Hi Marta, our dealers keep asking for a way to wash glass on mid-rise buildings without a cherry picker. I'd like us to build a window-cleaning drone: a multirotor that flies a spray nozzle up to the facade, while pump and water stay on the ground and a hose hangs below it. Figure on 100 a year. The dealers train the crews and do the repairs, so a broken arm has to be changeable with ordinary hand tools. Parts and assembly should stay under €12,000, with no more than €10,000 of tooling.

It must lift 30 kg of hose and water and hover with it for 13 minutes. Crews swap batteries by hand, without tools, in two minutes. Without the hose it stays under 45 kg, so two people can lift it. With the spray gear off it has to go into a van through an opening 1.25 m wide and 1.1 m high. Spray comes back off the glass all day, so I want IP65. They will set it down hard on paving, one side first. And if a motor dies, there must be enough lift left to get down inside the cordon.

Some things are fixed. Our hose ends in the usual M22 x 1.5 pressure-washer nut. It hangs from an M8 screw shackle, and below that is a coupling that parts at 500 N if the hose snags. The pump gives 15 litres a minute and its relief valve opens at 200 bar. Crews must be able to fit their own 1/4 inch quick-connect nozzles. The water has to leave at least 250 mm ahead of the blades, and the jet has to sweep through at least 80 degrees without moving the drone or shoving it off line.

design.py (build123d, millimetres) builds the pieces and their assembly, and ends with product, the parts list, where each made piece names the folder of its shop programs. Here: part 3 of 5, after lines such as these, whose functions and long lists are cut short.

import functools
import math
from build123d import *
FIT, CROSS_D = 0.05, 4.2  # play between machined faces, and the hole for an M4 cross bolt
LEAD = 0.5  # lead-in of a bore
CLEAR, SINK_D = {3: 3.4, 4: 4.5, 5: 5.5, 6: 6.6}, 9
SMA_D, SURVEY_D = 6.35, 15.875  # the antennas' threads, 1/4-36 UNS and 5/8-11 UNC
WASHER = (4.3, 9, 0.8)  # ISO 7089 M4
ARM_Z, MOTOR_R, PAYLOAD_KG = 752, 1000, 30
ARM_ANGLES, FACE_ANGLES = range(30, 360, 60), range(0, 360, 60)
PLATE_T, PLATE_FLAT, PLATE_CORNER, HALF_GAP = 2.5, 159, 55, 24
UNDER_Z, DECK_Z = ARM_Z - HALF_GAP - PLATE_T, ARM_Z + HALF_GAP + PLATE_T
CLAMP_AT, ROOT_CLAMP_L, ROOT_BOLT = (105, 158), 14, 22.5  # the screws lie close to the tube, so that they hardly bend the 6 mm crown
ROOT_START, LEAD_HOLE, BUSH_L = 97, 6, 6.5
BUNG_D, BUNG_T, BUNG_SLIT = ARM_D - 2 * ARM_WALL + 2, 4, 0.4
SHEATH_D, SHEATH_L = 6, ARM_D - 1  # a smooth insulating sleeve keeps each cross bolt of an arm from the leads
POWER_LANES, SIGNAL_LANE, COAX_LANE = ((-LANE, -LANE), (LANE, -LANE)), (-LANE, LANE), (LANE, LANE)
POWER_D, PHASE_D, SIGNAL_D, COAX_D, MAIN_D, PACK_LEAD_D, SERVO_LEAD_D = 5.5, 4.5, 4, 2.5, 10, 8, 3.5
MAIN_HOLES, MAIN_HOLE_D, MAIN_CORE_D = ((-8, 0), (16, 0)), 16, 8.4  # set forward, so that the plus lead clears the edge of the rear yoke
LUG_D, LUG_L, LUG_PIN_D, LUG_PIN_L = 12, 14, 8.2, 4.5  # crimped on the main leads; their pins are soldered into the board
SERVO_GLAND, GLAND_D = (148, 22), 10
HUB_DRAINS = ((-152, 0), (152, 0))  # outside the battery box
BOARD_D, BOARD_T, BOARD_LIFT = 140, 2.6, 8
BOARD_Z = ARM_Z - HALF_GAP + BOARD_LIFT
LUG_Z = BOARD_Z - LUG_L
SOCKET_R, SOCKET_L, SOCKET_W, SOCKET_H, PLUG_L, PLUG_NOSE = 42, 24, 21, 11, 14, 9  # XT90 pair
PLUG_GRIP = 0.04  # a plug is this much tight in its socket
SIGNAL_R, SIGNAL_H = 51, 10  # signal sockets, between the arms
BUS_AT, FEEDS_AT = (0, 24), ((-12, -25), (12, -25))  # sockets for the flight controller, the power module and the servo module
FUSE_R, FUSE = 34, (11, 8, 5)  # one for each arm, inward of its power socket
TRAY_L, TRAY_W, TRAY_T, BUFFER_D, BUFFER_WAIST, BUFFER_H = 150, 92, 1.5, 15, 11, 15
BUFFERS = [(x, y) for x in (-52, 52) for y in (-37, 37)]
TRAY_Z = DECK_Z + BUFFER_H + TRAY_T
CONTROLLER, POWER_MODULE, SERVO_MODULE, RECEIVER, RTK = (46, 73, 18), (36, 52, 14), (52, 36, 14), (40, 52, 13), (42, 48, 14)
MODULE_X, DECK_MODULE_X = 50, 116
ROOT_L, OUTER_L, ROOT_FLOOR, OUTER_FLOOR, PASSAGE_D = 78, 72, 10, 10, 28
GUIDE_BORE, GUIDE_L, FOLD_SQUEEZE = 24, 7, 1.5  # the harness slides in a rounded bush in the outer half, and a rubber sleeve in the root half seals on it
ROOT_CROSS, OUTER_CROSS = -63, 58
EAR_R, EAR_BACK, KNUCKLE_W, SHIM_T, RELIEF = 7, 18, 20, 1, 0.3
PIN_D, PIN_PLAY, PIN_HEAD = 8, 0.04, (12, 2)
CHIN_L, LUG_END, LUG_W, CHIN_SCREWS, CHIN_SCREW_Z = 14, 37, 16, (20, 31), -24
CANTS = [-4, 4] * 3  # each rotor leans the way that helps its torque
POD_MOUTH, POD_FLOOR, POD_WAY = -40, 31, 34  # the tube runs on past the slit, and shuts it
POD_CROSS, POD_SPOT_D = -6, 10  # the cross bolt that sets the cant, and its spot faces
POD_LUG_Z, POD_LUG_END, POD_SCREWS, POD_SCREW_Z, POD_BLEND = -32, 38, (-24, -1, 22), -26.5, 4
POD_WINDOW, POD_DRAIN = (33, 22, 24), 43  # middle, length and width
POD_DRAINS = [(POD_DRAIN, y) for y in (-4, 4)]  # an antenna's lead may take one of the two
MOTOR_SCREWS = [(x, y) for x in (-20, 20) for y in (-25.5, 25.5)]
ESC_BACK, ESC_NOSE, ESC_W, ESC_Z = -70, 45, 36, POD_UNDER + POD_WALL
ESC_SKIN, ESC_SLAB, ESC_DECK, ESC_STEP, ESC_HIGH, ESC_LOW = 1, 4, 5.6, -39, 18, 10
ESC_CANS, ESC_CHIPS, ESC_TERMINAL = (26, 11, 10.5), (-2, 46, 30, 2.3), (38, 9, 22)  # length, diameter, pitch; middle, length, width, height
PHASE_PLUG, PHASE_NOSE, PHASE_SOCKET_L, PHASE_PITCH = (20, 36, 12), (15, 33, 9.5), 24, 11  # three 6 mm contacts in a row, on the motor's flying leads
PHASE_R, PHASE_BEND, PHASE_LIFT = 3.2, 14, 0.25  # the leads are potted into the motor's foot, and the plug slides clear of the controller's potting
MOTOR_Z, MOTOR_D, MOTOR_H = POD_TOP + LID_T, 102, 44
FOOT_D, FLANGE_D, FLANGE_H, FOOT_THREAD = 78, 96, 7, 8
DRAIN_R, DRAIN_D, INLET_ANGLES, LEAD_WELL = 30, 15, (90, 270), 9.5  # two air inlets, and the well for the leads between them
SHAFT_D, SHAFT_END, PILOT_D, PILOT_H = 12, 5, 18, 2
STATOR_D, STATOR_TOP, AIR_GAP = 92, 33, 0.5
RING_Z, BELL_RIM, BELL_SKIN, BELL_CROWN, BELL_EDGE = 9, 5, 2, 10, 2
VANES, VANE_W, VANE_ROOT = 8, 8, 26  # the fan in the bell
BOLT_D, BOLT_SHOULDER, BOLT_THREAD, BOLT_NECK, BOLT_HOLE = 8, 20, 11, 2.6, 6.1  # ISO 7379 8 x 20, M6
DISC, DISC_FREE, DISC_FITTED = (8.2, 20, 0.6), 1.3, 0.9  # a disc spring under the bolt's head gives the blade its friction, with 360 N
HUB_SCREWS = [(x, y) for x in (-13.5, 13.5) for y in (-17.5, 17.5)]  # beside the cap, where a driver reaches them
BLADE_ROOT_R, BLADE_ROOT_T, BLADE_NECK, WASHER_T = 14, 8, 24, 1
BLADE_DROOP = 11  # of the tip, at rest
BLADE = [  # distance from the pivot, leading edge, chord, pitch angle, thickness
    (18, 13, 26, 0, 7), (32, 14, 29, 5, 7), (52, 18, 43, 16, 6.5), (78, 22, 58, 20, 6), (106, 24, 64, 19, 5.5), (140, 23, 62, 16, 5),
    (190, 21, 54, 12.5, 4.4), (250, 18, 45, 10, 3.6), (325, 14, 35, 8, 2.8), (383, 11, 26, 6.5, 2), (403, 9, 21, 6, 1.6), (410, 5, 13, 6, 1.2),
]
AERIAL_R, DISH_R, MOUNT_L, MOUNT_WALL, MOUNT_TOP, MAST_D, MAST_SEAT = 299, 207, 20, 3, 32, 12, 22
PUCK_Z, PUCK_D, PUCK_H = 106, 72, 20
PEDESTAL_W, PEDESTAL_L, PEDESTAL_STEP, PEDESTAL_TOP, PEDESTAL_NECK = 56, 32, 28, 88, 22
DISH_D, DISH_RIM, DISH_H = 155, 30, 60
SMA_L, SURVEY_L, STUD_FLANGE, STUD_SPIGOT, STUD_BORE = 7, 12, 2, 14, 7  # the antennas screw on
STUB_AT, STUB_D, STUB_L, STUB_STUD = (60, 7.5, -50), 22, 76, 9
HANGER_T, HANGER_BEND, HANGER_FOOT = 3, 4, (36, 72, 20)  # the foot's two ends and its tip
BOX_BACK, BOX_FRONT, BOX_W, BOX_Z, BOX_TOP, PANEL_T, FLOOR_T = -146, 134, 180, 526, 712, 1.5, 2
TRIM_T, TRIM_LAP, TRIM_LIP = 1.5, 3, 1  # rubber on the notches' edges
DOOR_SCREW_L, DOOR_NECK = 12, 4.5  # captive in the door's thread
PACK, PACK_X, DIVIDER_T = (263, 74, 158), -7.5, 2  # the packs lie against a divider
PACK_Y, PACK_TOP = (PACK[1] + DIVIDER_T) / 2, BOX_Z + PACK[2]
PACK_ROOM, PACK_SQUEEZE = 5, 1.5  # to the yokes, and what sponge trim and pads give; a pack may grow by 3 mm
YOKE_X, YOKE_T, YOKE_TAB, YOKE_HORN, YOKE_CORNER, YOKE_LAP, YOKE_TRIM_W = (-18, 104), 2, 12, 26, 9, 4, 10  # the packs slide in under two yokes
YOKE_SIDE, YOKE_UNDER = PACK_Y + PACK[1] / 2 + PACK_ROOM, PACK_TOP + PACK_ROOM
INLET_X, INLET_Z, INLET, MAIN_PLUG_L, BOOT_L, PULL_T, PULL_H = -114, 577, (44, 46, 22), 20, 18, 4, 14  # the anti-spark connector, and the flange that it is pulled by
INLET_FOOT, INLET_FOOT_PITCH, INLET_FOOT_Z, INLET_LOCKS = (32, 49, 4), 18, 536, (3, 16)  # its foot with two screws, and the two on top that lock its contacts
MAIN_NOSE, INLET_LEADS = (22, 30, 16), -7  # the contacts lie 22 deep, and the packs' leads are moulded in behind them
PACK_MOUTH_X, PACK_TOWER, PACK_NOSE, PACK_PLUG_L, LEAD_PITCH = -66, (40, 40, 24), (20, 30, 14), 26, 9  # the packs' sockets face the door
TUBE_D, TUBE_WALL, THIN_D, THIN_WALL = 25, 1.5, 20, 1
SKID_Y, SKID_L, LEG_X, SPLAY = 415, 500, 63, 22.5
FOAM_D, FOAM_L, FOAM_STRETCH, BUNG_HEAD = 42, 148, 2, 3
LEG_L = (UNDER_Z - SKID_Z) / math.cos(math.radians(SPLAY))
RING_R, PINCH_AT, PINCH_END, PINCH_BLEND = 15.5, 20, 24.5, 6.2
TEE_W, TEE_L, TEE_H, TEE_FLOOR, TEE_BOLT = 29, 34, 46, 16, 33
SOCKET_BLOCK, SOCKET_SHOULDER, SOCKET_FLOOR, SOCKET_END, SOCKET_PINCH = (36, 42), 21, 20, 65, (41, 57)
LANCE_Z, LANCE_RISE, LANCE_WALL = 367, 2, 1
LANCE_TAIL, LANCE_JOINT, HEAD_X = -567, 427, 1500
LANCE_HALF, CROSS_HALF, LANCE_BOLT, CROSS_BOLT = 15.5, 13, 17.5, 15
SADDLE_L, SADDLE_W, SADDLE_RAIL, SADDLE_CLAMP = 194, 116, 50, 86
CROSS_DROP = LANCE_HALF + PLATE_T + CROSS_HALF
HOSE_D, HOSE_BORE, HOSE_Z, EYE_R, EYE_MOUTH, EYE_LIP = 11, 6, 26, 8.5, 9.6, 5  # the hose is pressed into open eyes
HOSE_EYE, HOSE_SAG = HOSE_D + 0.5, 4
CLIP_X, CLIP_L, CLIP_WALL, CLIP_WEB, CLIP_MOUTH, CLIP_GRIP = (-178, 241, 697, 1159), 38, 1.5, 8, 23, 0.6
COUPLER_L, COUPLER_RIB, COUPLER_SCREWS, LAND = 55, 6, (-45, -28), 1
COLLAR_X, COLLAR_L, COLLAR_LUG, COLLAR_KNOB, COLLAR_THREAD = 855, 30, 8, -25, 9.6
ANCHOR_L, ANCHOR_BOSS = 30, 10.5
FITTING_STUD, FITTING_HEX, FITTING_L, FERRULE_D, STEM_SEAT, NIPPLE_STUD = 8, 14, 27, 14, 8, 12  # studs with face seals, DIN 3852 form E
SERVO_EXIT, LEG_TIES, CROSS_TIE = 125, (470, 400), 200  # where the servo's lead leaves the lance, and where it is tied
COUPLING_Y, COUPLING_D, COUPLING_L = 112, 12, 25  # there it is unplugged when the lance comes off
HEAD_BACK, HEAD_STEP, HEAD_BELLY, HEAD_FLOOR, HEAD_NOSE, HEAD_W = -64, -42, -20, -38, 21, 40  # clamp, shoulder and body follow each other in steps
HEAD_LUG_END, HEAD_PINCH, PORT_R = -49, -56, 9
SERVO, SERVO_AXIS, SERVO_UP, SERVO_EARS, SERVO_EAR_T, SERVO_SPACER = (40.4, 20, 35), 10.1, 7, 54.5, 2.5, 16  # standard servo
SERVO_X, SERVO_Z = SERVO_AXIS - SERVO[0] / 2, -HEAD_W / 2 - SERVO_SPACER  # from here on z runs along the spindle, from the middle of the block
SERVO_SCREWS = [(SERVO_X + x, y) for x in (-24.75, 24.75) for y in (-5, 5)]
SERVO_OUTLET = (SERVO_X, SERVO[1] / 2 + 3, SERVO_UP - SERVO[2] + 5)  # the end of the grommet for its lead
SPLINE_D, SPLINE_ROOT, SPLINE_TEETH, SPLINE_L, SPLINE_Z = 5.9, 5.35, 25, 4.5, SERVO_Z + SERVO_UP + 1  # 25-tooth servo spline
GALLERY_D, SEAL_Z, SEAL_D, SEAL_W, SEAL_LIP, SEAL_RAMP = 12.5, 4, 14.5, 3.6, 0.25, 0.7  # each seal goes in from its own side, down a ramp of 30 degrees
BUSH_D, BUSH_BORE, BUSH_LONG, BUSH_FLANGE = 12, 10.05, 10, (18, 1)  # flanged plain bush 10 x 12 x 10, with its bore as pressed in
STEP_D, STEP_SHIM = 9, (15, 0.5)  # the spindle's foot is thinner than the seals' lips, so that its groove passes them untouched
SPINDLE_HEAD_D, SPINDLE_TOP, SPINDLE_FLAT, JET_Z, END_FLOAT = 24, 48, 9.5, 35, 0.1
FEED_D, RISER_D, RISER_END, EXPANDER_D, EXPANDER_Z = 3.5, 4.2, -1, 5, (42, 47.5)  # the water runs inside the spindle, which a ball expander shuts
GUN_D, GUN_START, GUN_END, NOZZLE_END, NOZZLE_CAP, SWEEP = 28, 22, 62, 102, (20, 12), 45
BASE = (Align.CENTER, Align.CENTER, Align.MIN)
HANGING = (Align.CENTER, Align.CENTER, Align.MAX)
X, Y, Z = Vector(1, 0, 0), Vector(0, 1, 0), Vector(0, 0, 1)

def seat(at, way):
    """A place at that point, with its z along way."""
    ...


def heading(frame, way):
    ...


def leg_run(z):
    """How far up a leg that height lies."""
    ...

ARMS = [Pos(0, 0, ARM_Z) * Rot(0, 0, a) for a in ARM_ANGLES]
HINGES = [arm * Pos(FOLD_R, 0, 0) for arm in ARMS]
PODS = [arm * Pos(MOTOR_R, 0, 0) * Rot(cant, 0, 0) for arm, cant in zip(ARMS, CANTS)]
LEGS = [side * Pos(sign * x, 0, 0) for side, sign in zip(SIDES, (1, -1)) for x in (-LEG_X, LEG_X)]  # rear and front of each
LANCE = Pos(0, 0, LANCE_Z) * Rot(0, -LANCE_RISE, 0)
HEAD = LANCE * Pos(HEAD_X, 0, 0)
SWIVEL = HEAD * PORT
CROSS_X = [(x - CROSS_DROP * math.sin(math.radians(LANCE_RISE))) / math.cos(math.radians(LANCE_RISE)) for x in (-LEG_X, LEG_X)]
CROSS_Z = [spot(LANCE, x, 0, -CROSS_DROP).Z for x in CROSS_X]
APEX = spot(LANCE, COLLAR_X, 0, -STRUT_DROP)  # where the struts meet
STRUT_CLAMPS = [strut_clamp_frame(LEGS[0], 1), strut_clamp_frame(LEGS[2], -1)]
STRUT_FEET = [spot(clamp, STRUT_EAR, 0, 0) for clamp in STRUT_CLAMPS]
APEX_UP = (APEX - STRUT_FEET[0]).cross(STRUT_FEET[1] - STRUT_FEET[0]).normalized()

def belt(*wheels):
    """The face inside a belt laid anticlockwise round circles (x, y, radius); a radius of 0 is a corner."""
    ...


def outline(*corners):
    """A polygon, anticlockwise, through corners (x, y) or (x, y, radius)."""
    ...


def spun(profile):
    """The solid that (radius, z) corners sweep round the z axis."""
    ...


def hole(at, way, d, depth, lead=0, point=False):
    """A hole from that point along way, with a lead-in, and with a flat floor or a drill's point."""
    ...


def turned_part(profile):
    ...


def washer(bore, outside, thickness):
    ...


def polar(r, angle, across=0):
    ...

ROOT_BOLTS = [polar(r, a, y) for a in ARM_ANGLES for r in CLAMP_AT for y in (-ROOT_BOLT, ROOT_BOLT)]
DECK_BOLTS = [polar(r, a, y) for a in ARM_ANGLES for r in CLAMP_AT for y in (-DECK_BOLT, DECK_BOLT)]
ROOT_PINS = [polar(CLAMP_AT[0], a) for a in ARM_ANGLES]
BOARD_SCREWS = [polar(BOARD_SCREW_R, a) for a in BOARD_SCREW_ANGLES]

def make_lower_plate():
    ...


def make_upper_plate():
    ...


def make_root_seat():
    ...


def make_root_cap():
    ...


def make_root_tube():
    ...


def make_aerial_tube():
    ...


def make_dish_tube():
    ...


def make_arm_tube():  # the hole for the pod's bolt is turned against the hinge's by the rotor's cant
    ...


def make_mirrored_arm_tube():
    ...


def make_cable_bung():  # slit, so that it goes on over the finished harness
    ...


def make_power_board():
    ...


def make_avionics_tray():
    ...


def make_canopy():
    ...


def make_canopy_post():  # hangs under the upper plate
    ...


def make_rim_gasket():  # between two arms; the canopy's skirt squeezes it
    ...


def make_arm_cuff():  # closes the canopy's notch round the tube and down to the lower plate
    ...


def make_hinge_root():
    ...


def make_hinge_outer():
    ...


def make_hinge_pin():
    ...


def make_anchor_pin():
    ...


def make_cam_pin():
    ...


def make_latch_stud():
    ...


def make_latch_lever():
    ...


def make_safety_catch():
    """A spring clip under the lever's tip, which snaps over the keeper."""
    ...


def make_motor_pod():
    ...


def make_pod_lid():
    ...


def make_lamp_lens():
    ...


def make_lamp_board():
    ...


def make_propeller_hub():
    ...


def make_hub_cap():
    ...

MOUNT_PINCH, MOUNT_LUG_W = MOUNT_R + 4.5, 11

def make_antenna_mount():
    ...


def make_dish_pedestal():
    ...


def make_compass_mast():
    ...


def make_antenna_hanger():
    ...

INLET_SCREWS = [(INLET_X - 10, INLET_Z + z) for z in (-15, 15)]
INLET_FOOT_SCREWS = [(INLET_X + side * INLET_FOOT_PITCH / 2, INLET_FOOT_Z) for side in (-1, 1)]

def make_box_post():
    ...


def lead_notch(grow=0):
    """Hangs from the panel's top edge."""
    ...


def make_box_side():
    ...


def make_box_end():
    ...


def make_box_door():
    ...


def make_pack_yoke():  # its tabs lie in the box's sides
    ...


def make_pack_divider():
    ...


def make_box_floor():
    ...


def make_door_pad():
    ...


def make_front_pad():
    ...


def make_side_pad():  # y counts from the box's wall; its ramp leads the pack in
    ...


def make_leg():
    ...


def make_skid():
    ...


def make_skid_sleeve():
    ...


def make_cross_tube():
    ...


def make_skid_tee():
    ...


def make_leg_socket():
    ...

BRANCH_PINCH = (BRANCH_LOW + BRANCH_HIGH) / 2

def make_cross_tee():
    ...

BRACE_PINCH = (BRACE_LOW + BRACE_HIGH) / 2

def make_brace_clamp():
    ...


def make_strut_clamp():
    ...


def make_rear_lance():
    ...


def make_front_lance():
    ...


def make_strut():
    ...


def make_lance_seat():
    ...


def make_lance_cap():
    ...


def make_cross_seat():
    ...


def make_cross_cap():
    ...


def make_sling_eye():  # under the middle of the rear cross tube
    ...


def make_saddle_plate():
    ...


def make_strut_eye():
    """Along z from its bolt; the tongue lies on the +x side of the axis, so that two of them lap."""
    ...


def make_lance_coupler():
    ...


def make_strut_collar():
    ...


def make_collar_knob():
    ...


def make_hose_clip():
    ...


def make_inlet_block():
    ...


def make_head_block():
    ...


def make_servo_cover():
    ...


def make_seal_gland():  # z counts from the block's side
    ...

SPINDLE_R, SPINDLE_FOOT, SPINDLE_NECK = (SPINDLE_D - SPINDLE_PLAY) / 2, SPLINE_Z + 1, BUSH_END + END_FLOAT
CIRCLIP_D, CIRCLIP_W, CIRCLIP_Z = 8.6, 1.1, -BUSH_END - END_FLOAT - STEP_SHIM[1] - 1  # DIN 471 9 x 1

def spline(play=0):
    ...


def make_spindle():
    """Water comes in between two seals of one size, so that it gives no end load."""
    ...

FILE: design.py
# ---- standard parts
def screw(m, length, button=False):
    head, high = ({3: (5.7, 1.65), 4: (7.6, 2.2), 5: (9.5, 2.75), 6: (10.5, 3.3)} if button else {3: (5.5, 3), 4: (7, 4), 5: (8.5, 5)})[m]
    key = ({3: 2, 4: 2.5, 5: 3, 6: 4} if button else {3: 2.5, 4: 3, 5: 4})[m]
    with BuildPart() as piece:
        with BuildSketch(Plane.XZ):
            with BuildLine():
                Polyline((0.6 * key, high), (0, high), (0, -length), (m / 2 - 0.4, -length), (m / 2, 0.4 - length), (m / 2, 0), (head / 2, 0), (head / 2, 0.15 * high))
                if button:
                    RadiusArc((head / 2, 0.15 * high), (0.6 * key, high), -0.6 * head)
                else:
                    Polyline((head / 2, 0.15 * high), (head / 2, 0.9 * high), (head / 2 - 0.1 * high, high), (0.6 * key, high))
            make_face()
        revolve(axis=Axis.Z)
        with BuildSketch(Plane.XY.offset(high)):
            RegularPolygon(key / 2, 6, major_radius=False)
        extrude(amount=-0.55 * high, mode=Mode.SUBTRACT)
    return piece.part


def make_countersunk_screw():  # ISO 10642 M4 x 10
    with BuildPart() as piece:
        add(spun([(0, -10), (1.6, -10), (2, -9.6), (2, -2.48), (4.48, 0), (0, 0)]))
        with BuildSketch():
            RegularPolygon(1.25, 6, major_radius=False)
        extrude(amount=-1.8, mode=Mode.SUBTRACT)
    return piece.part


def lock_nut(m):
    flats, body, high = {3: (5.5, 2.4, 4), 4: (7, 3.2, 5), 6: (10, 5.2, 7)}[m]
    with BuildPart() as nut:
        with BuildSketch():
            RegularPolygon(flats / 2, 6, major_radius=False)
        extrude(amount=body)
        with Locations((0, 0, body)):
            Cone(0.47 * flats, 0.4 * flats, high - body, align=BASE)
        hole((0, 0, 0), Z, m, high)
    return nut.part


def make_thumb_screw():
    return turned_part([(0, -DOOR_SCREW_L), (1.6, -DOOR_SCREW_L), (2, 0.4 - DOOR_SCREW_L), (2, -DOOR_NECK), (1.4, -DOOR_NECK), (1.4, 0), (7.6, 0), (8, 0.4), (8, 3.1), (7.6, 3.5), (0, 3.5)])


def make_wing_screw():
    with BuildPart() as wing:
        add(spun([(0, -20), (2.4, -20), (3, -19.4), (3, 0), (6.5, 0), (5.5, 8), (0, 8)]))
        with BuildSketch(Plane.XZ):
            for side in (-1, 1):
                add(belt((3.5 * side, 3.5, 2), (11 * side, 11.5, 5.5)))
        extrude(amount=1.5, both=True)
    return wing.part


def make_water_plug():  # at the size at which it is sold
    with BuildPart() as plug:
        Cylinder(EXPANDER_D / 2, EXPANDER_Z[1] - EXPANDER_Z[0], align=BASE)
        hole((0, 0, 0), Z, 4, 1.2)
    return plug.part


def make_blade_bolt():
    r = BOLT_D / 2
    with BuildPart() as bolt:
        add(spun([(0, -BOLT_THREAD), (2.4, -BOLT_THREAD), (3, 0.6 - BOLT_THREAD), (3, -BOLT_NECK), (2.3, -BOLT_NECK), (2.3, 0), (r - 0.25, 0), (r, 0.25), (r, BOLT_SHOULDER - 2), (r - 0.25, BOLT_SHOULDER - 2),
                  (r - 0.25, BOLT_SHOULDER), (6.5, BOLT_SHOULDER), (6.5, BOLT_SHOULDER + 5), (6, BOLT_SHOULDER + 5.5), (0, BOLT_SHOULDER + 5.5)]))
        with BuildSketch(Plane.XY.offset(BOLT_SHOULDER + 5.5)):
            RegularPolygon(2, 6, major_radius=False)
        extrude(amount=-3.3, mode=Mode.SUBTRACT)
    return bolt.part


def make_disc_spring():  # unloaded
    (bore, outside, t), cone = DISC, DISC_FREE - DISC[2]
    return turned_part([(outside / 2, 0), (outside / 2, t), (bore / 2, DISC_FREE), (bore / 2, cone)])


def make_stub_nut():  # ISO 4035 M10 x 1
    with BuildPart() as nut:
        with BuildSketch():
            RegularPolygon(8, 6, major_radius=False)
            Circle(5, mode=Mode.SUBTRACT)
        extrude(amount=5)
    return nut.part


def cable_tie(tube, lead=SERVO_LEAD_D):
    """Round a tube along z and the servo's lead, which lies on its +x side."""
    with BuildPart() as tie:
        with BuildSketch():
            for t, mode in ((1.2, Mode.ADD), (0, Mode.SUBTRACT)):
                add(belt((0, 0, tube / 2 + t), ((tube + lead) / 2, 0, lead / 2 + t)), mode=mode)
        extrude(amount=1.8, both=True)
        with Locations((-tube / 2 - 0.2, 0, 0)):
            Box(4.6, 6.4, 6.2, align=(Align.MAX, Align.CENTER, Align.CENTER))
    return tie.part


def make_circlip():  # DIN 471 9 x 1
    with BuildPart() as ring:
        with BuildSketch():
            with Locations((0, 0.35)):
                Circle(5.65)
            with Locations((-2.8, -5.5), (2.8, -5.5)):
                RectangleRounded(3, 3.6, 1)
            Circle(CIRCLIP_D / 2, mode=Mode.SUBTRACT)
            Rectangle(2.8, 12, align=(Align.CENTER, Align.MAX), mode=Mode.SUBTRACT)
            with Locations((-2.8, -5.8), (2.8, -5.8)):
                Circle(0.6, mode=Mode.SUBTRACT)
        extrude(amount=1)
    return ring.part

def make_rotary_seal():  # unloaded; its lips face the water, at z = 0, and the spring between them is left out
    inner, outer, lip, heel = SPINDLE_R - SEAL_LIP, SEAL_D / 2 + SEAL_LIP, 0.6, SEAL_LIP + 0.05
    return turned_part([(inner, 0), (inner + lip, 0), (inner + heel + lip, 2.2), (outer - heel - lip, 2.2), (outer - lip, 0), (outer, 0), (outer, 0.8), (outer - heel, 2.2), (outer - heel, SEAL_W),
                        (inner + heel, SEAL_W), (inner + heel, 2.2), (inner, 0.8)])


def make_spindle_bush():
    (flange, t), r = BUSH_FLANGE, BUSH_D / 2
    return turned_part([(BUSH_BORE / 2, t - BUSH_LONG), (r - 0.45, t - BUSH_LONG), (r, t - BUSH_LONG + 0.8), (r, 0), (flange / 2, 0), (flange / 2, t), (BUSH_BORE / 2, t)])


def grommet(size, bore, tail=3, neck=0):
    """Tail and neck: how far its sleeve reaches below and above the panel."""
    r, flange = size / 2, 0.625 * size
    top = [(r, PLATE_T + 2), (r, PLATE_T + neck), (bore / 2, PLATE_T + neck)] if neck else [(bore / 2, PLATE_T + 2)]
    return turned_part([(bore / 2, -tail), (r, -tail), (r, -2), (flange, -2), (flange, 0), (r, 0), (r, PLATE_T), (flange, PLATE_T), (flange, PLATE_T + 2), *top])


def make_drain_valve():  # a duckbill in a sleeve, which lets water out and no spray in; the water comes from z = 0
    r = LEAD_HOLE / 2 + 0.1
    return turned_part([(1.7, 0), (r, 0), (r, BUSH_L), (r - 0.7, BUSH_L), (r - 0.7, 1.5), (0.4, BUSH_L - 0.5), (0, BUSH_L - 0.5), (0, BUSH_L - 1.5)])


def make_yoke_trim():  # round one corner of a yoke, whose sheet lies about z = 0; its round nose leads the pack in
    start, half, nose = (YOKE_SIDE, YOKE_UNDER - YOKE_HORN + 2, 0), YOKE_TRIM_W / 2, PACK_ROOM + PACK_SQUEEZE
    with BuildPart() as trim:
        with BuildLine():
            FilletPolyline(start, (YOKE_SIDE, YOKE_UNDER), (2 * DIVIDER_T, YOKE_UNDER), radius=YOKE_CORNER)
        with BuildSketch(Plane(start, x_dir=X, z_dir=Y)):
            add(outline((-nose, -half, half - 0.2), (YOKE_LAP, -half), (YOKE_LAP, half), (-nose, half, half - 0.2)))
            Rectangle(YOKE_LAP, YOKE_T, align=(Align.MIN, Align.CENTER), mode=Mode.SUBTRACT)
        sweep()
    return trim.part


def make_notch_trim():
    with BuildPart() as trim:
        extrude(Pos(0, 0, -TRIM_LIP) * (lead_notch(TRIM_LAP) - lead_notch(-TRIM_T)), PANEL_T + 2 * TRIM_LIP)
        extrude(lead_notch(2 * TRIM_LAP) - lead_notch(), PANEL_T, mode=Mode.SUBTRACT)
    return trim.part


def fold_bush(length, edge):
    inner, outer = GUIDE_BORE / 2, (PASSAGE_D - FIT) / 2
    with BuildPart() as bush:
        revolve(Plane.XZ * outline((inner, 0, edge), (outer, 0), (outer, length), (inner, length, edge)), Axis.Z)
    return bush.part


def make_lead_guide():
    return fold_bush(GUIDE_L, 1)


def make_fold_seal():  # unloaded
    return fold_bush(ROOT_FLOOR + FOLD_SQUEEZE, LEAD)


def make_main_lug():  # z counts from its shoulder
    r = LUG_PIN_D / 2
    return turned_part([(0, -LUG_L), (LUG_D / 2, -LUG_L), (LUG_D / 2, 0), (r, 0), (r, LUG_PIN_L - LEAD), (r - LEAD, LUG_PIN_L), (0, LUG_PIN_L)])


def tube_plug(wall):
    r, ribs = TUBE_D / 2 - wall, []
    for z in (-2, -5.5, -9):
        ribs += [(r - 0.5, z), (r + 0.25, z - 0.3), (r + 0.25, z - 1), (r - 0.5, z - 2)]
    return turned_part([(0, 0), (r - 2.5, 0), (r - 2.5, -12), (r - 1, -12), *ribs[::-1], (r - 0.5, 0), (TUBE_D / 2, 0), (TUBE_D / 2, BUNG_HEAD - 1.5), (TUBE_D / 2 - 1.5, BUNG_HEAD), (0, BUNG_HEAD)])


def lead_bush(bore):
    return washer(bore, LEAD_HOLE + 0.2, BUSH_L)


def make_buffer_plate():
    return turned_part([(2, 0), (BUFFER_D / 2 - 0.3, 0), (BUFFER_D / 2 - 0.3, 1.5), (3.1, 1.5), (3.1, 6), (0, 6), (0, 5), (2, 5)])


def make_buffer_rubber():
    h = BUFFER_H
    return turned_part([(3.1, 1.5), (BUFFER_D / 2, 1.5), (BUFFER_WAIST / 2, 6), (BUFFER_WAIST / 2, h - 6), (BUFFER_D / 2, h - 1.5), (3.1, h - 1.5), (3.1, h - 6), (0, h - 6), (0, 6), (3.1, 6)])


# ---- bought units
def make_motor_base():  # with stator, windings and bearings, which are not drawn
    bore = (SHAFT_D + 2 * FIT) / 2
    with BuildPart() as base:
        add(spun([(0, 0), (FOOT_D / 2, 0), (FLANGE_D / 2, FLANGE_H - 2), (FLANGE_D / 2, FLANGE_H), (STATOR_D / 2, FLANGE_H), (STATOR_D / 2, STATOR_TOP), (bore, STATOR_TOP), (bore, SHAFT_END - 1), (0, SHAFT_END - 1)]))
        for x, y in MOTOR_SCREWS:
            hole((x, y, 0), Z, 4, FOOT_THREAD)
        for angle in INLET_ANGLES:
            hole((*polar(DRAIN_R, angle), 0), Z, DRAIN_D, STATOR_TOP)
        hole((-DRAIN_R, 0, 0), Z, DRAIN_D, LEAD_WELL)
    return base.part


def make_motor_bell():  # with its magnets, which are not drawn
    inside, crown, pilot = STATOR_D / 2 + AIR_GAP, MOTOR_H - BELL_CROWN, (PILOT_D - FIT) / 2
    with BuildPart() as bell:
        with BuildSketch(Plane.XZ):
            add(outline((0, SHAFT_END), (SHAFT_D / 2, SHAFT_END), (SHAFT_D / 2, crown), (VANE_ROOT, crown), (VANE_ROOT, MOTOR_H - BELL_SKIN - 1), (inside, MOTOR_H - BELL_SKIN - 1), (inside, RING_Z), (MOTOR_D / 2, RING_Z),
                        (MOTOR_D / 2, MOTOR_H, BELL_EDGE), (pilot, MOTOR_H), (pilot, MOTOR_H + PILOT_H - LEAD), (pilot - LEAD, MOTOR_H + PILOT_H), (0, MOTOR_H + PILOT_H)))
        revolve(axis=Axis.Z)
        with BuildSketch(Plane.XY.offset(MOTOR_H - BELL_RIM)):  # the vanes draw air up through the stator and throw it out under the rim
            Circle(MOTOR_D / 2 + 1)
            Circle(VANE_ROOT + 1, mode=Mode.SUBTRACT)
            with PolarLocations(MOTOR_D / 2, VANES):
                Rectangle(MOTOR_D, VANE_W, mode=Mode.SUBTRACT)
        extrude(amount=BELL_RIM - BELL_SKIN, mode=Mode.SUBTRACT)
        for x, y in HUB_SCREWS:
            hole((x, y, MOTOR_H), -Z, 4, BELL_CROWN)
    return bell.part


def blade_section(x, nose, chord, pitch, thick, hand):
    """A cambered aerofoil across x; its nose leads toward hand * y."""
    points = []
    for k in range(16):
        t = math.tau * k / 16
        run = (1 - math.cos(t)) / 2
        y, z = nose - chord * run, thick / 2 * math.sin(t) * (1 + 0.55 * math.cos(t) * min(pitch / 6, 1)) + 0.12 * chord * run * (1 - run) * min(pitch / 16, 1)
        points.append(Vector(x, y, z).rotate(Axis.X, pitch) - Z * BLADE_DROOP * ((x - BLADE[0][0]) / (BLADE[-1][0] - BLADE[0][0])) ** 1.5)
    return Wire([Edge.make_spline([(p.X, hand * p.Y, p.Z) for p in points], periodic=True, parameters=list(range(17)))])


def blade(hand):
    with BuildPart() as piece:
        with BuildSketch():
            Circle(BLADE_ROOT_R)
            add(outline((0, -BLADE_ROOT_R), (BLADE_NECK - 6, -BLADE_ROOT_R), (BLADE_NECK, 6 - BLADE_ROOT_R), (BLADE_NECK, BLADE_ROOT_R - 6), (BLADE_NECK - 6, BLADE_ROOT_R), (0, BLADE_ROOT_R)))
            Circle(BOLT_D / 2 + 0.05, mode=Mode.SUBTRACT)
        extrude(amount=BLADE_ROOT_T / 2, both=True)
        add(Solid.make_loft([blade_section(*row, hand) for row in BLADE]))
    return piece.part


def make_esc_board():
    back, nose, width, window = ESC_BACK + ESC_SKIN, ESC_NOSE - ESC_SKIN, ESC_W - 2 * ESC_SKIN, POD_WINDOW[0] - POD_WINDOW[1] / 2
    with BuildPart() as esc:
        with Locations(((back + window) / 2, 0, 0)):
            Box(window - back, width, ESC_SLAB, align=BASE)  # its heat spreader
        with Locations(((back + nose) / 2, 0, ESC_SLAB)):
            Box(nose - back, width, ESC_DECK - ESC_SLAB, align=BASE)
        with Locations((ESC_TERMINAL[0], 0, 0)):
            Box(*ESC_TERMINAL[1:], ESC_SLAB, align=BASE)  # supply, signal and lamp leads are moulded in here
    return esc.part


def make_esc_transistors():
    middle, length, width, height = ESC_CHIPS
    with BuildPart() as chips:
        with Locations((middle, 0, ESC_DECK)):
            Box(length, width, 0.3, align=BASE)
            with GridLocations(7.5, 10, 6, 3):
                Box(6, 8, height, align=BASE)
    return chips.part


def make_esc_capacitors():
    length, d, pitch = ESC_CANS
    with BuildPart() as cans:
        with BuildSketch(Plane.YZ.offset(ESC_BACK + 3)):
            with Locations(*[(y, ESC_DECK + d / 2) for y in (-pitch, 0, pitch)]):
                Circle(d / 2)
        extrude(amount=length)
    return cans.part


def make_esc_potting():
    length, d, pitch = ESC_CANS
    with BuildPart() as potting:
        extrude(Plane.XZ * outline((ESC_BACK, 0), (ESC_NOSE, 0), (ESC_NOSE, ESC_LOW, 1), (ESC_STEP, ESC_LOW), (ESC_STEP, ESC_HIGH, 1), (ESC_BACK, ESC_HIGH, 1)), ESC_W / 2, both=True)
        add(make_esc_board(), mode=Mode.SUBTRACT)
        with Locations((ESC_BACK + 3 + length / 2, 0, ESC_DECK)):
            Box(length, 2 * pitch + d, d, align=BASE, mode=Mode.SUBTRACT)
        with Locations((ESC_CHIPS[0], 0, ESC_DECK)):
            Box(*ESC_CHIPS[1:], align=BASE, mode=Mode.SUBTRACT)
    return potting.part


def keyed_round(d):
    """A round plug's section, with a flat, so that it goes in one way only."""
    with BuildSketch() as section:
        Circle(d / 2)
        with Locations((d / 2 - 1, 0)):
            Rectangle(d, d, align=(Align.MIN, Align.CENTER), mode=Mode.SUBTRACT)
    return section.sketch


def round_socket(d, length, nose):
    """Hangs from its mouth."""
    with BuildPart() as socket:
        Cylinder(d / 2, length, align=HANGING)
        extrude(keyed_round(nose), -PLUG_NOSE, mode=Mode.SUBTRACT)
    return socket.part


def round_plug(d, length, nose):
    with BuildPart() as plug:
        Cylinder(d / 2, length, align=BASE)
        extrude(keyed_round(nose + PLUG_GRIP), -PLUG_NOSE)
    return plug.part


def cased_module(length, width, height):
    """A cased board with a lid and a socket strip along each side."""
    with BuildPart() as case:
        with BuildSketch():
            RectangleRounded(length, width, 4)
        extrude(amount=height)
        chamfer(case.edges().group_by(Axis.Z)[-1], 1)
        with Locations((0, -width / 2, height / 2), (0, width / 2, height / 2)):
            Box(length - 12, 4, 6, mode=Mode.SUBTRACT)
    return case.part


def keyed(width, height):
    """A plug's section across x, with two corners cut off so that it goes in one way only."""
    w, h = width / 2, height / 2
    return Plane.YZ * outline((-w, -h), (w - h / 2, -h), (w, -h / 2), (w, h / 2), (w - h / 2, h), (-w, h))


def make_power_socket():
    with BuildPart() as socket:
        extrude(keyed(SOCKET_W, SOCKET_H), -SOCKET_L)
        extrude(keyed(SOCKET_W - 2, SOCKET_H - 2), -PLUG_NOSE, mode=Mode.SUBTRACT)
    return socket.part


def make_arm_fuse():
    with BuildPart() as fuse:
        Box(*FUSE, align=BASE)
    return fuse.part


def make_power_plug():
    with BuildPart() as plug:
        extrude(keyed(SOCKET_W, SOCKET_H), PLUG_L)
        extrude(keyed(SOCKET_W - 2 + PLUG_GRIP, SOCKET_H - 2 + PLUG_GRIP), -PLUG_NOSE)
    return plug.part


def cable_plug(length, width, height, nose):
    """Its body runs along x from its shoulder; nose: length, width and height."""
    with BuildPart() as plug:
        extrude(keyed(width, height), length)
        extrude(keyed(nose[1] + PLUG_GRIP, nose[2] + PLUG_GRIP), -nose[0])
        chamfer(plug.edges().group_by(Axis.X)[0], LEAD)
    return plug.part


def make_pack_plug():
    return cable_plug(PACK_PLUG_L, PACK_NOSE[1] + 4, PACK_NOSE[2] + 4, PACK_NOSE)


def make_phase_plug():
    return cable_plug(*PHASE_PLUG, PHASE_NOSE)


def make_phase_socket():  # moulded onto the controller
    with BuildPart() as socket:
        Box(PHASE_SOCKET_L, PHASE_PLUG[1], PHASE_PLUG[2] + 2 * PHASE_LIFT, align=(Align.MAX, Align.CENTER, Align.CENTER))
        extrude(keyed(*PHASE_NOSE[1:]), -PHASE_NOSE[0], mode=Mode.SUBTRACT)
    return socket.part


def make_signal_plug():  # a mated three-pin pair
    with BuildPart() as pair:
        Box(6.4, 10, SIGNAL_H - 2, align=BASE)
        Box(4.2, 8.2, SIGNAL_H, align=BASE)
    return pair.part


PACK_MOUTH = Pos(PACK_MOUTH_X - PACK_X, 0, PACK[2] + PACK_TOWER[2] / 2) * Rot(0, 0, 180)


def make_battery_pack():
    with BuildPart() as pack:
        Box(*PACK, align=BASE)
        fillet(pack.edges(), 4)
        with Locations((PACK_MOUTH_X - PACK_X, 0, PACK[2])):
            Box(*PACK_TOWER, align=(Align.MIN, Align.CENTER, Align.MIN))
        extrude(PACK_MOUTH * keyed(*PACK_NOSE[1:]), -PACK_NOSE[0], mode=Mode.SUBTRACT)
        with BuildSketch(Plane.XY.offset(PACK[2])):
            with Locations((30, 0)):
                RectangleRounded(80, 50, 4)  # the cell monitor, with its charge gauge
        extrude(amount=-0.5, mode=Mode.SUBTRACT)
        with BuildSketch(Plane.XZ):  # the recessed handle
            Polygon((-PACK[0] / 2, 80), (16 - PACK[0] / 2, 80), (16 - PACK[0] / 2, 118), (4 - PACK[0] / 2, 118), (4 - PACK[0] / 2, 104), (-PACK[0] / 2, 104), align=None)
        extrude(amount=30, both=True, mode=Mode.SUBTRACT)
    return pack.part


def make_main_socket():
    """Lies on the box's wall: x along the aircraft, y up, z outward."""
    with BuildPart() as socket:
        with BuildSketch():
            RectangleRounded(*INLET[:2], 3)
        extrude(amount=INLET[2])
        chamfer(socket.edges().group_by(Axis.Z)[-1], 1.5)
        with BuildSketch():
            RectangleRounded(*INLET_FOOT[:2], 3, align=(Align.CENTER, Align.MAX))
            with Locations(*[(x - INLET_X, z - INLET_Z) for x, z in INLET_FOOT_SCREWS]):
                Circle(CLEAR[4] / 2, mode=Mode.SUBTRACT)
        extrude(amount=INLET_FOOT[2])
        extrude(Pos(INLET[0] / 2, 0, INLET[2] / 2) * keyed(*MAIN_NOSE[1:]), -MAIN_NOSE[0], mode=Mode.SUBTRACT)
        for x, z in INLET_SCREWS:
            hole((x - INLET_X, z - INLET_Z, 0), Z, 4, 9)
        for x in INLET_LOCKS:
            hole((x, INLET[1] / 2, INLET[2] / 2), -Y, 3, 6.5)
    return socket.part


def make_main_plug():
    with BuildPart() as plug:
        with Locations((MAIN_PLUG_L / 2, 0, 0)):
            Box(MAIN_PLUG_L, 36, INLET[2] - 2)
        fillet(plug.edges().filter_by(Axis.X), 3)
        with BuildSketch(Plane.YZ.offset(MAIN_PLUG_L)):
            with Locations((0, PULL_H / 2)):
                RectangleRounded(36, INLET[2] - 2 + PULL_H, 3)
        extrude(amount=-PULL_T)
        extrude(keyed(MAIN_NOSE[1] + PLUG_GRIP, MAIN_NOSE[2] + PLUG_GRIP), -MAIN_NOSE[0])
        chamfer(plug.edges().group_by(Axis.X)[0], LEAD)
    return plug.part


def make_lead_boot():
    return turned_part([(MAIN_D / 2, 0), (7.5, 0), (7.5, 12), (6, BOOT_L), (MAIN_D / 2, BOOT_L)])


def make_dish_antenna():
    with BuildPart() as dish:
        with BuildSketch(Plane.XZ):
            with BuildLine():
                Polyline((0, DISH_H), (0, SURVEY_L + 1), (SURVEY_D / 2, SURVEY_L + 1), (SURVEY_D / 2, 0), (14, 0), (16, 8), (46, 16), (DISH_D / 2 - 2, DISH_RIM - 4), (DISH_D / 2, DISH_RIM - 2), (DISH_D / 2, DISH_RIM))
                Spline((DISH_D / 2, DISH_RIM), (50, DISH_H - 14), (0, DISH_H), tangents=((-0.7, 0.7), (-1, 0)))
            make_face()
        revolve(axis=Axis.Z)
    return dish.part


def make_dish_stud():
    r, top = STUD_BORE / 2, STUD_FLANGE + SURVEY_L
    return turned_part([(r, -STUD_SPIGOT), (MAST_D / 2, -STUD_SPIGOT), (MAST_D / 2, 0), (PEDESTAL_NECK / 2, 0), (PEDESTAL_NECK / 2, STUD_FLANGE), (SURVEY_D / 2, STUD_FLANGE), (SURVEY_D / 2, top - 1), (SURVEY_D / 2 - 1, top), (r, top)])


def make_antenna_socket():
    return turned_part([(0, MAST_SEAT - MOUNT_TOP), (MAST_D / 2, MAST_SEAT - MOUNT_TOP), (MAST_D / 2, 0), (SMA_D / 2, 0), (SMA_D / 2, SMA_L), (0, SMA_L)])


SMA_FOOT = [(0, SMA_L + 1), (SMA_D / 2, SMA_L + 1), (SMA_D / 2, 0), (MAST_D / 2, 0)]


def make_helical_antenna():
    return turned_part([*SMA_FOOT, (MAST_D / 2, 20), (12, 22), (14, 26), (14, 36), (11, 42), (11, 85), (10, 87), (0, 87)])


def make_whip_antenna():
    return turned_part([*SMA_FOOT, (MAST_D / 2, 9), (4, 13), (4, 45), (2.5, 47), (0, 47)])


def make_stub_antenna():
    return turned_part([(0, -STUB_L), (STUB_D / 2 - 1, -STUB_L), (STUB_D / 2, 1 - STUB_L), (STUB_D / 2, -1), (STUB_D / 2 - 1, 0), (5, 0), (5, STUB_STUD), (0, STUB_STUD)])


def make_compass_puck():
    with BuildPart() as puck:
        with BuildSketch(Plane.XZ):
            add(outline((MAST_D / 2 + 0.05, 0), (PUCK_D / 2 - 10, 0), (PUCK_D / 2, 6, 3), (PUCK_D / 2, PUCK_H, 7), (0, PUCK_H), (0, 8), (MAST_D / 2 + 0.05, 8)))
        revolve(axis=Axis.Z)
    return puck.part


def make_servo_case():
    with BuildPart() as case:
        with BuildSketch(Plane.XY.offset(SERVO_UP)):
            with Locations((SERVO_X, 0)):
                RectangleRounded(*SERVO[:2], 1.5)
        extrude(amount=-SERVO[2])
        with BuildSketch():
            with Locations((SERVO_X, 0)):
                RectangleRounded(SERVO_EARS, SERVO[1], 1.6)
            with Locations(*SERVO_SCREWS):
                Circle(CLEAR[3] / 2, mode=Mode.SUBTRACT)
        extrude(amount=-SERVO_EAR_T)
        with Locations((0, 0, SERVO_UP)):
            Cylinder(6.5, 1.5, align=BASE)
        with BuildSketch(Plane(SERVO_OUTLET, z_dir=-Y)):
            Circle(3)
        extrude(amount=4)
        hole((0, 0, SERVO_UP + 1.5), -Z, SPLINE_D + 0.1, 6)
    return case.part


def make_servo_output():
    with BuildPart() as output:
        Cylinder(SPLINE_D / 2, 5.3, align=HANGING)
        with BuildSketch():
            Polygon(*spline(), align=None)
        extrude(amount=SPLINE_L)
    return output.part


HOSE_START, HOSE_END = LANCE_TAIL + ANCHOR_L + STEM_SEAT, HEAD_X + HEAD_BACK - STEM_SEAT


def make_hose():  # it sags in its longer spans
    spans = [(HOSE_START + 2 * FITTING_L, CLIP_X[0] - CLIP_L), (CLIP_X[0] + CLIP_L, CLIP_X[1] - CLIP_L), (CLIP_X[-1] + CLIP_L, HOSE_END - FITTING_L)]
    with BuildPart() as hose:
        with BuildLine():
            run = Vector(HOSE_START, 0, HOSE_Z)
            for start, end in spans:
                bow = Line(run, (start, 0, HOSE_Z))
                for along, sag in ((0.25, 0.5), (0.75, 0.5), (1, 0)):
                    bow = TangentArc(bow @ 1, (start + along * (end - start), 0, HOSE_Z - sag * HOSE_SAG), tangent=bow % 1)
                run = bow @ 1
            Line(run, (HOSE_END, 0, HOSE_Z))
        with BuildSketch(Plane((HOSE_START, 0, HOSE_Z), z_dir=X)):
            Circle(HOSE_D / 2)
            Circle(HOSE_BORE / 2, mode=Mode.SUBTRACT)
        sweep()
    return hose.part


def hexed(profile, flats, z, length, bore):
    """A drilled fitting along z, with a hexagon for the spanner."""
    with BuildPart() as fitting:
        add(spun(profile))
        with BuildSketch(Plane.XY.offset(z)):
            RegularPolygon(flats / 2, 6, major_radius=False)
            Circle(bore / 2, mode=Mode.SUBTRACT)
        extrude(amount=length)
    return fitting.part


def make_hose_fitting():  # M10 x 1 male; its stud turns on the crimped stem
    r, stem = FERRULE_D / 2, HOSE_BORE / 2
    return hexed([(2.1, -FITTING_STUD), (5, -FITTING_STUD), (5, 6), (r, 6), (r, FITTING_L), (HOSE_D / 2, FITTING_L), (HOSE_D / 2, STEM_SEAT), (stem, STEM_SEAT), (stem, FITTING_L - 2), (2.1, FITTING_L - 2)], FITTING_HEX, 0, 5, 6)


def make_inlet_nipple():  # M14 x 1.5 to the pressure washers' M22 x 1.5, with their 14 mm bore
    return hexed([(3.5, -NIPPLE_STUD), (7, -NIPPLE_STUD), (7, 0), (10, 0), (10, 6), (11, 7), (11, 20), (7, 20), (7, 9), (3.5, 7)], 22, 0, 5, 10)


def make_quick_coupler():  # takes 1/4 inch quick-connect nozzles
    start, end, r = GUN_START - SPINDLE_FLAT, GUN_END - SPINDLE_FLAT, GUN_D / 2
    return hexed([(2.5, -FITTING_STUD), (5, -FITTING_STUD), (5, start), (r - 1, start), (r, start + 1), (r, end - 9), (r - 0.6, end - 8), (r, end - 7), (r, end - 1), (r - 1, end), (5.9, end), (5.9, end - 18), (2.5, end - 18)], FITTING_HEX, 0, 7, 6)


NOZZLE_L = NOZZLE_END - GUN_END


def make_nozzle():  # 1.4 mm orifice
    return turned_part([(2.5, -18), (5.9, -18), (5.9, 5), (4.5, 7), (4.5, NOZZLE_L - 3), (0.7, NOZZLE_L - 3), (0.7, NOZZLE_L - 6), (2.5, NOZZLE_L - 9)])


def make_nozzle_cap():
    r, start = NOZZLE_CAP[0] / 2, NOZZLE_L - NOZZLE_CAP[1]
    return turned_part([(4.5, start), (r - 2, start), (r, start + 3), (r, NOZZLE_L - 1), (r - 1, NOZZLE_L), (6, NOZZLE_L), (4.5, NOZZLE_L - 3)])


# ---- places that several lines of the assembly share
ALONG, UPRIGHT, FLIP = Rot(0, 90, 0), Rot(90, 0, 0), Rot(180, 0, 0)  # z laid along x, z laid along -y, upside down
FACES = [Rot(0, 0, a) for a in FACE_ANGLES]
BOARD_TOP = BOARD_Z + BOARD_T
SOCKETS = [arm * Pos(SOCKET_R + SOCKET_L, 0, BOARD_TOP + SOCKET_H / 2 - ARM_Z) for arm in ARMS]
SIGNAL_PLUGS = [face * Pos(SIGNAL_R, 0, BOARD_TOP) for face in FACES] + [Pos(*at, BOARD_TOP) * Rot(0, 0, 90) for at in (BUS_AT, *FEEDS_AT)]
SERVO_MODULE_AT = Pos(DECK_MODULE_X, 0, DECK_Z) * Rot(0, 0, 90)
MOUNTS = [ARMS[1] * Pos(AERIAL_R, 0, 0), ARMS[3] * Pos(AERIAL_R, 0, 0) * FLIP, ARMS[5] * Pos(AERIAL_R, 0, 0)]  # helical antenna, whip, compass
PEDESTAL = ARMS[4] * Pos(DISH_R, 0, 0)
MOUNT_BOLTS = [mount * Pos(0, MOUNT_PINCH, 0) for mount in MOUNTS] + [PEDESTAL * Pos(0, 0, -MOUNT_PINCH) * UPRIGHT]
HINGE_BOLTS = [hinge * Pos(x, 0, 0) * UPRIGHT for hinge in HINGES for x in (ROOT_CROSS, OUTER_CROSS)]
POD_BOLTS = [pod * Pos(POD_CROSS, 0, 0) * UPRIGHT for pod in PODS]
SHEATHS = [at for k, arm in enumerate(ARMS) for at in (arm * Pos(CLAMP_AT[0], 0, 0), *HINGE_BOLTS[2 * k : 2 * k + 2], POD_BOLTS[k])]
PHASE_MOUTH = Pos(ESC_NOSE - PHASE_SOCKET_L, 0, ESC_Z + ESC_LOW + PHASE_LIFT + PHASE_PLUG[2] / 2) * Rot(0, 0, 180)
STUB_LEAD = POD_DRAINS[1]  # the stub antenna's lead fills this hole of the first pod
DRAINS = [Pos(*at, UNDER_Z + PLATE_T) * FLIP for at in HUB_DRAINS] + [pod * Pos(*at, -POD_WAY / 2) * FLIP for pod in PODS for at in (POD_DRAINS[:1] if pod is PODS[0] else POD_DRAINS)]
TEE_BOLTS = [leg * Pos(0, 0, z) * UPRIGHT for leg in LEGS for z in (0, TEE_BOLT)]
CROSS_TEES = [leg * Pos(0, 0, leg_run(z)) for leg, z in zip(LEGS, CROSS_Z * 2)]
BRACE_CLAMPS = [leg * Pos(0, 0, leg_run(BOX_Z)) for leg in LEGS]
LEG_SOCKETS = [leg * Pos(0, 0, LEG_L) for leg in LEGS]
PACKS = [Pos(PACK_X, y, BOX_Z) for y in (-PACK_Y, PACK_Y)]
YOKES = [Plane.YZ.offset(x).location for x in YOKE_X]
MAIN_SOCKET = Pos(INLET_X, -BOX_W / 2, INLET_Z) * UPRIGHT
MAIN_PLUG = MAIN_SOCKET * Pos(INLET[0] / 2, 0, INLET[2] / 2)
BOOTS = [MAIN_PLUG * Pos(MAIN_PLUG_L, y, 0) * ALONG for y in (LEAD_PITCH, -LEAD_PITCH)]
COUPLER, COLLAR, TAIL = (LANCE * Pos(x, 0, 0) for x in (LANCE_JOINT, COLLAR_X, LANCE_TAIL))
SADDLE_TOP = -LANCE_HALF
CROSS_CLAMPS = [LANCE * Pos(x, y, -CROSS_DROP) * Rot(0, 0, 90) for x in CROSS_X for y in (-SADDLE_RAIL, SADDLE_RAIL)]
STRUT_WAYS = [(APEX - foot).normalized() for foot in STRUT_FEET]
SLING = LANCE * Pos(CROSS_X[0], 0, -CROSS_DROP) * Rot(0, 0, 90)
STRUT_EYES = [Plane(at, x_dir=side, z_dir=along).location for foot, clamp, way, lap in zip(STRUT_FEET, STRUT_CLAMPS, STRUT_WAYS, (1, -1))
              for at, side, along in ((foot, -heading(clamp, Y), way), (APEX, APEX_UP * lap, -way))]
GUN = SWIVEL * Pos(0, 0, JET_Z) * ALONG
GLANDS = [SWIVEL, SWIVEL * FLIP]  # the gun's side, the servo's side
BUNGS = [arm * Plane.YZ.offset(ROOT_START).location for arm in ARMS]
BUNG_BUSHES = [bung * Pos(*COAX_LANE, (BUNG_T - BUSH_L) / 2) for bung in BUNGS]
BARE_ARM = 2  # the one without an antenna's lead
LEAD_BUSHES = [at * Pos(0, 0, MAST_SEAT - BUSH_L) for at in (*MOUNTS, PEDESTAL, PODS[0] * Pos(*STUB_LEAD, 0) * FLIP)]
TIES = [LEGS[3] * Pos(0, 0, leg_run(z)) * Rot(0, 0, 180) for z in LEG_TIES] + [Pos(LEG_X, y, CROSS_Z[1]) * UPRIGHT for y in (CROSS_TIE, COUPLING_Y + COUPLING_L / 2)]
COUPLING = TIES[3] * Pos((THIN_D + COUPLING_D) / 2, 0, COUPLING_L / 2)
HANDS = [1 if cant > 0 else -1 for cant in CANTS]  # 1: anticlockwise from above

PINCH_SCREWS = {
    "hinge": [hinge * seat((x, -LUG_W / 2, CHIN_SCREW_Z), -Y) for hinge in HINGES for x in CHIN_SCREWS],
    "pod": [pod * seat((x, -LUG_W / 2, POD_SCREW_Z), -Y) for pod in PODS for x in (POD_SCREWS[:1] if pod is PODS[0] else POD_SCREWS)],
    "hanger": [PODS[0] * seat((x, -LUG_W / 2 - HANGER_T, POD_SCREW_Z), -Y) for x in POD_SCREWS[1:]],
    "socket": [socket * seat((-LUG_W / 2, PINCH_AT, -z), -X) for socket in LEG_SOCKETS for z in SOCKET_PINCH],
    "tee": [tee * seat((-LUG_W / 2, -PINCH_AT, BRANCH_PINCH), -X) for tee in CROSS_TEES],
    "brace": [clamp * seat((-LUG_W / 2, -PINCH_AT, BRACE_PINCH), -X) for clamp in BRACE_CLAMPS],
    "strut": [clamp * seat((-PINCH_AT, -LUG_W / 2, 0), -Y) for clamp in STRUT_CLAMPS],
    "lance": [at * seat((x, -LUG_W / 2, -PINCH_AT), -Y) for at, xs in ((COUPLER, COUPLER_SCREWS), (HEAD, [HEAD_PINCH])) for x in xs],
    "inlet": [TAIL * seat((ANCHOR_L / 2, PINCH_AT, -LUG_W / 2), -Z)],
}

if __name__ == "__main__":
    cap_screw, button_screw, nut = functools.cache(screw), functools.cache(lambda m, length: screw(m, length, True)), functools.cache(lock_nut)
    lower_plate, upper_plate, root_seat, root_cap, bung = make_lower_plate(), make_upper_plate(), make_root_seat(), make_root_cap(), make_cable_bung()
    plain_root, aerial_root, dish_root, arm_tube, mirrored_tube = make_root_tube(), make_aerial_tube(), make_dish_tube(), make_arm_tube(), make_mirrored_arm_tube()
    power_board, power_socket, power_plug, signal_plug, arm_fuse = make_power_board(), make_power_socket(), make_power_plug(), make_signal_plug(), make_arm_fuse()
    tray, buffer_plate, buffer_rubber, spacer = make_avionics_tray(), make_buffer_plate(), make_buffer_rubber(), washer(3.2, 6, BOARD_LIFT)
    controller, power_module, servo_module, receiver, rtk = (cased_module(*size) for size in (CONTROLLER, POWER_MODULE, SERVO_MODULE, RECEIVER, RTK))
    canopy, canopy_post, gasket, cuff = make_canopy(), make_canopy_post(), make_rim_gasket(), make_arm_cuff()
    main_grommet, servo_grommet = grommet(MAIN_HOLE_D, LUG_D, UNDER_Z - LUG_Z + 2, BOARD_LIFT), grommet(GLAND_D, SERVO_LEAD_D)
    main_lug, guide, fold_seal, trim, drain_valve = make_main_lug(), make_lead_guide(), make_fold_seal(), make_notch_trim(), make_drain_valve()
    sheath, step_shim, divider, yoke_trim, side_pad = washer(CROSS_D, SHEATH_D - FIT, SHEATH_L), washer(STEP_D, *STEP_SHIM), make_pack_divider(), make_yoke_trim(), make_side_pad()
    hinge_root, hinge_outer, hinge_pin, shim = make_hinge_root(), make_hinge_outer(), make_hinge_pin(), washer(PIN_D, 2 * EAR_R, SHIM_T)
    anchor_pin, cam_pin, stud, lever, catch = make_anchor_pin(), make_cam_pin(), make_latch_stud(), make_latch_lever(), make_safety_catch()
    pod, lid, lens, lamp_board = make_motor_pod(), make_pod_lid(), make_lamp_lens(), make_lamp_board()
    esc_board, esc_transistors, esc_capacitors, esc_potting = make_esc_board(), make_esc_transistors(), make_esc_capacitors(), make_esc_potting()
    phase_socket, phase_plug, motor_base, bell = make_phase_socket(), make_phase_plug(), make_motor_base(), make_motor_bell()
    coupling, servo_plug = round_socket(COUPLING_D, COUPLING_L, COUPLING_D - 4), round_plug(COUPLING_D, COUPLING_L, COUPLING_D - 4)
    hub, hub_cap, blade_washer, blades = make_propeller_hub(), make_hub_cap(), washer(BOLT_D + 0.1, 26, WASHER_T), {hand: blade(hand) for hand in (1, -1)}
    mount, pedestal, mast, hanger = make_antenna_mount(), make_dish_pedestal(), make_compass_mast(), make_antenna_hanger()
    dish, helical, whip, stub, puck = make_dish_antenna(), make_helical_antenna(), make_whip_antenna(), make_stub_antenna(), make_compass_puck()
    dish_stud, antenna_socket, box_door, yoke, sling_eye = make_dish_stud(), make_antenna_socket(), make_box_door(), make_pack_yoke(), make_sling_eye()
    box_post, box_side, box_end, box_floor, door_pad, front_pad = make_box_post(), make_box_side(), make_box_end(), make_box_floor(), make_door_pad(), make_front_pad()
    pack, pack_plug, main_socket, main_plug, boot, thumb_screw = make_battery_pack(), make_pack_plug(), make_main_socket(), make_main_plug(), make_lead_boot(), make_thumb_screw()
    leg, skid, sleeve, skid_tee, skid_plug = make_leg(), make_skid(), make_skid_sleeve(), make_skid_tee(), tube_plug(TUBE_WALL)
    leg_socket, cross_tee, cross_tube, brace_clamp = make_leg_socket(), make_cross_tee(), make_cross_tube(), make_brace_clamp()
    saddle, cross_seat, cross_cap, lance_seat, lance_cap = make_saddle_plate(), make_cross_seat(), make_cross_cap(), make_lance_seat(), make_lance_cap()
    coax_bush, lance_bush, stopper, disc_spring, coupling_tie = lead_bush(COAX_D), grommet(LEAD_HOLE, SERVO_LEAD_D), lead_bush(0), make_disc_spring(), cable_tie(THIN_D, COUPLING_D)
    blade_bolt, plain_washer, stub_nut, leg_tie, cross_tie = make_blade_bolt(), washer(*WASHER), make_stub_nut(), cable_tie(TUBE_D), cable_tie(THIN_D)
    rear_lance, front_lance, sunk_screw = make_rear_lance(), make_front_lance(), make_countersunk_screw()
    coupler, collar, knob, clip, inlet, tail_plug = make_lance_coupler(), make_strut_collar(), make_collar_knob(), make_hose_clip(), make_inlet_block(), tube_plug(LANCE_WALL)
    strut, strut_eye, strut_clamp, wing_screw = make_strut(), make_strut_eye(), make_strut_clamp(), make_wing_screw()
    hose, fitting, nipple, quick_coupler, nozzle, nozzle_cap = make_hose(), make_hose_fitting(), make_inlet_nipple(), make_quick_coupler(), make_nozzle(), make_nozzle_cap()
    head, spindle, cover, servo_case, servo_output = make_head_block(), make_spindle(), make_servo_cover(), make_servo_case(), make_servo_output()
    seal, gland, spindle_bush, circlip, water_plug, servo_spacer = make_rotary_seal(), make_seal_gland(), make_spindle_bush(), make_circlip(), make_water_plug(), washer(3.2, 5, SERVO_SPACER)

    assembly = Compound(children=[
        Pos(0, 0, UNDER_Z) * lower_plate,  # Lower plate-1
        Pos(0, 0, DECK_Z - PLATE_T) * upper_plate,  # Upper plate-1
        *[arm * Pos(r, 0, 0) * FLIP * root_seat for arm in ARMS for r in CLAMP_AT],  # Root seat
        *[arm * Pos(r, 0, 0) * root_cap for arm in ARMS for r in CLAMP_AT],  # Root cap
        *[Pos(*at, UNDER_Z) * FLIP * cap_screw(5, 10) for at in ROOT_BOLTS],  # Seat screw
        *[Pos(*at, ARM_Z + HALF_GAP) * cap_screw(5, 35) for at in ROOT_BOLTS],  # Root screw
        *[Pos(*at, DECK_Z) * button_screw(5, 8) for at in DECK_BOLTS],  # Deck screw
        *[Pos(*at, ARM_Z + HALF_GAP) * cap_screw(4, 60) for at in ROOT_PINS],  # Root bolt
        *[Pos(*at, UNDER_Z) * FLIP * nut(4) for at in ROOT_PINS],  # Root nut
        *[at * Pos(0, 0, -SHEATH_L / 2) * sheath for at in SHEATHS],  # Bolt sleeve
        *[ARMS[k] * Pos(ROOT_START, 0, 0) * ALONG * plain_root for k in (0, 2)],  # Root tube
        *[at * Pos(ROOT_START - AERIAL_R, 0, 0) * ALONG * aerial_root for at in MOUNTS],  # Aerial tube
        ARMS[4] * Pos(ROOT_START, 0, 0) * ALONG * dish_root,  # Dish tube-1
        *[at * bung for at in BUNGS],  # Cable bung
        *[at * coax_bush for k, at in enumerate(BUNG_BUSHES) if k != BARE_ARM],  # Bung bush
        BUNG_BUSHES[BARE_ARM] * stopper,  # Bung stopper-1
        *[Pos(*at, UNDER_Z) * main_grommet for at in MAIN_HOLES],  # Main grommet
        Pos(*SERVO_GLAND, UNDER_Z) * servo_grommet,  # Servo grommet-1
        *[at * drain_valve for at in DRAINS],  # Drain valve
        Pos(0, 0, BOARD_Z) * power_board,  # Power board-1
        *[Pos(*at, BOARD_Z - BOARD_LIFT) * spacer for at in BOARD_SCREWS],  # Board spacer
        *[Pos(*at, BOARD_TOP) * cap_screw(3, 20) for at in BOARD_SCREWS],  # Board screw
        *[Pos(*at, UNDER_Z) * FLIP * nut(3) for at in BOARD_SCREWS],  # Board nut
        *[Pos(*at, BOARD_Z) * main_lug for at in MAIN_HOLES],  # Main lug
        *[arm * Pos(FUSE_R, 0, BOARD_TOP - ARM_Z) * arm_fuse for arm in ARMS],  # Arm fuse
        *[at * power_socket for at in SOCKETS],  # Power socket
        *[at * power_plug for at in SOCKETS],  # Power plug
        *[at * signal_plug for at in SIGNAL_PLUGS],  # Signal plug
        *[Pos(*at, DECK_Z) * buffer_rubber for at in BUFFERS],  # Buffer rubber
        *[Pos(*at, DECK_Z) * end * buffer_plate for at in BUFFERS for end in (Pos(), Pos(0, 0, BUFFER_H) * FLIP)],  # Buffer plate
        *[Pos(*at, DECK_Z - PLATE_T) * FLIP * button_screw(4, 6) for at in BUFFERS],  # Buffer screw
        *[Pos(*at, TRAY_Z) * button_screw(4, 6) for at in BUFFERS],  # Tray screw
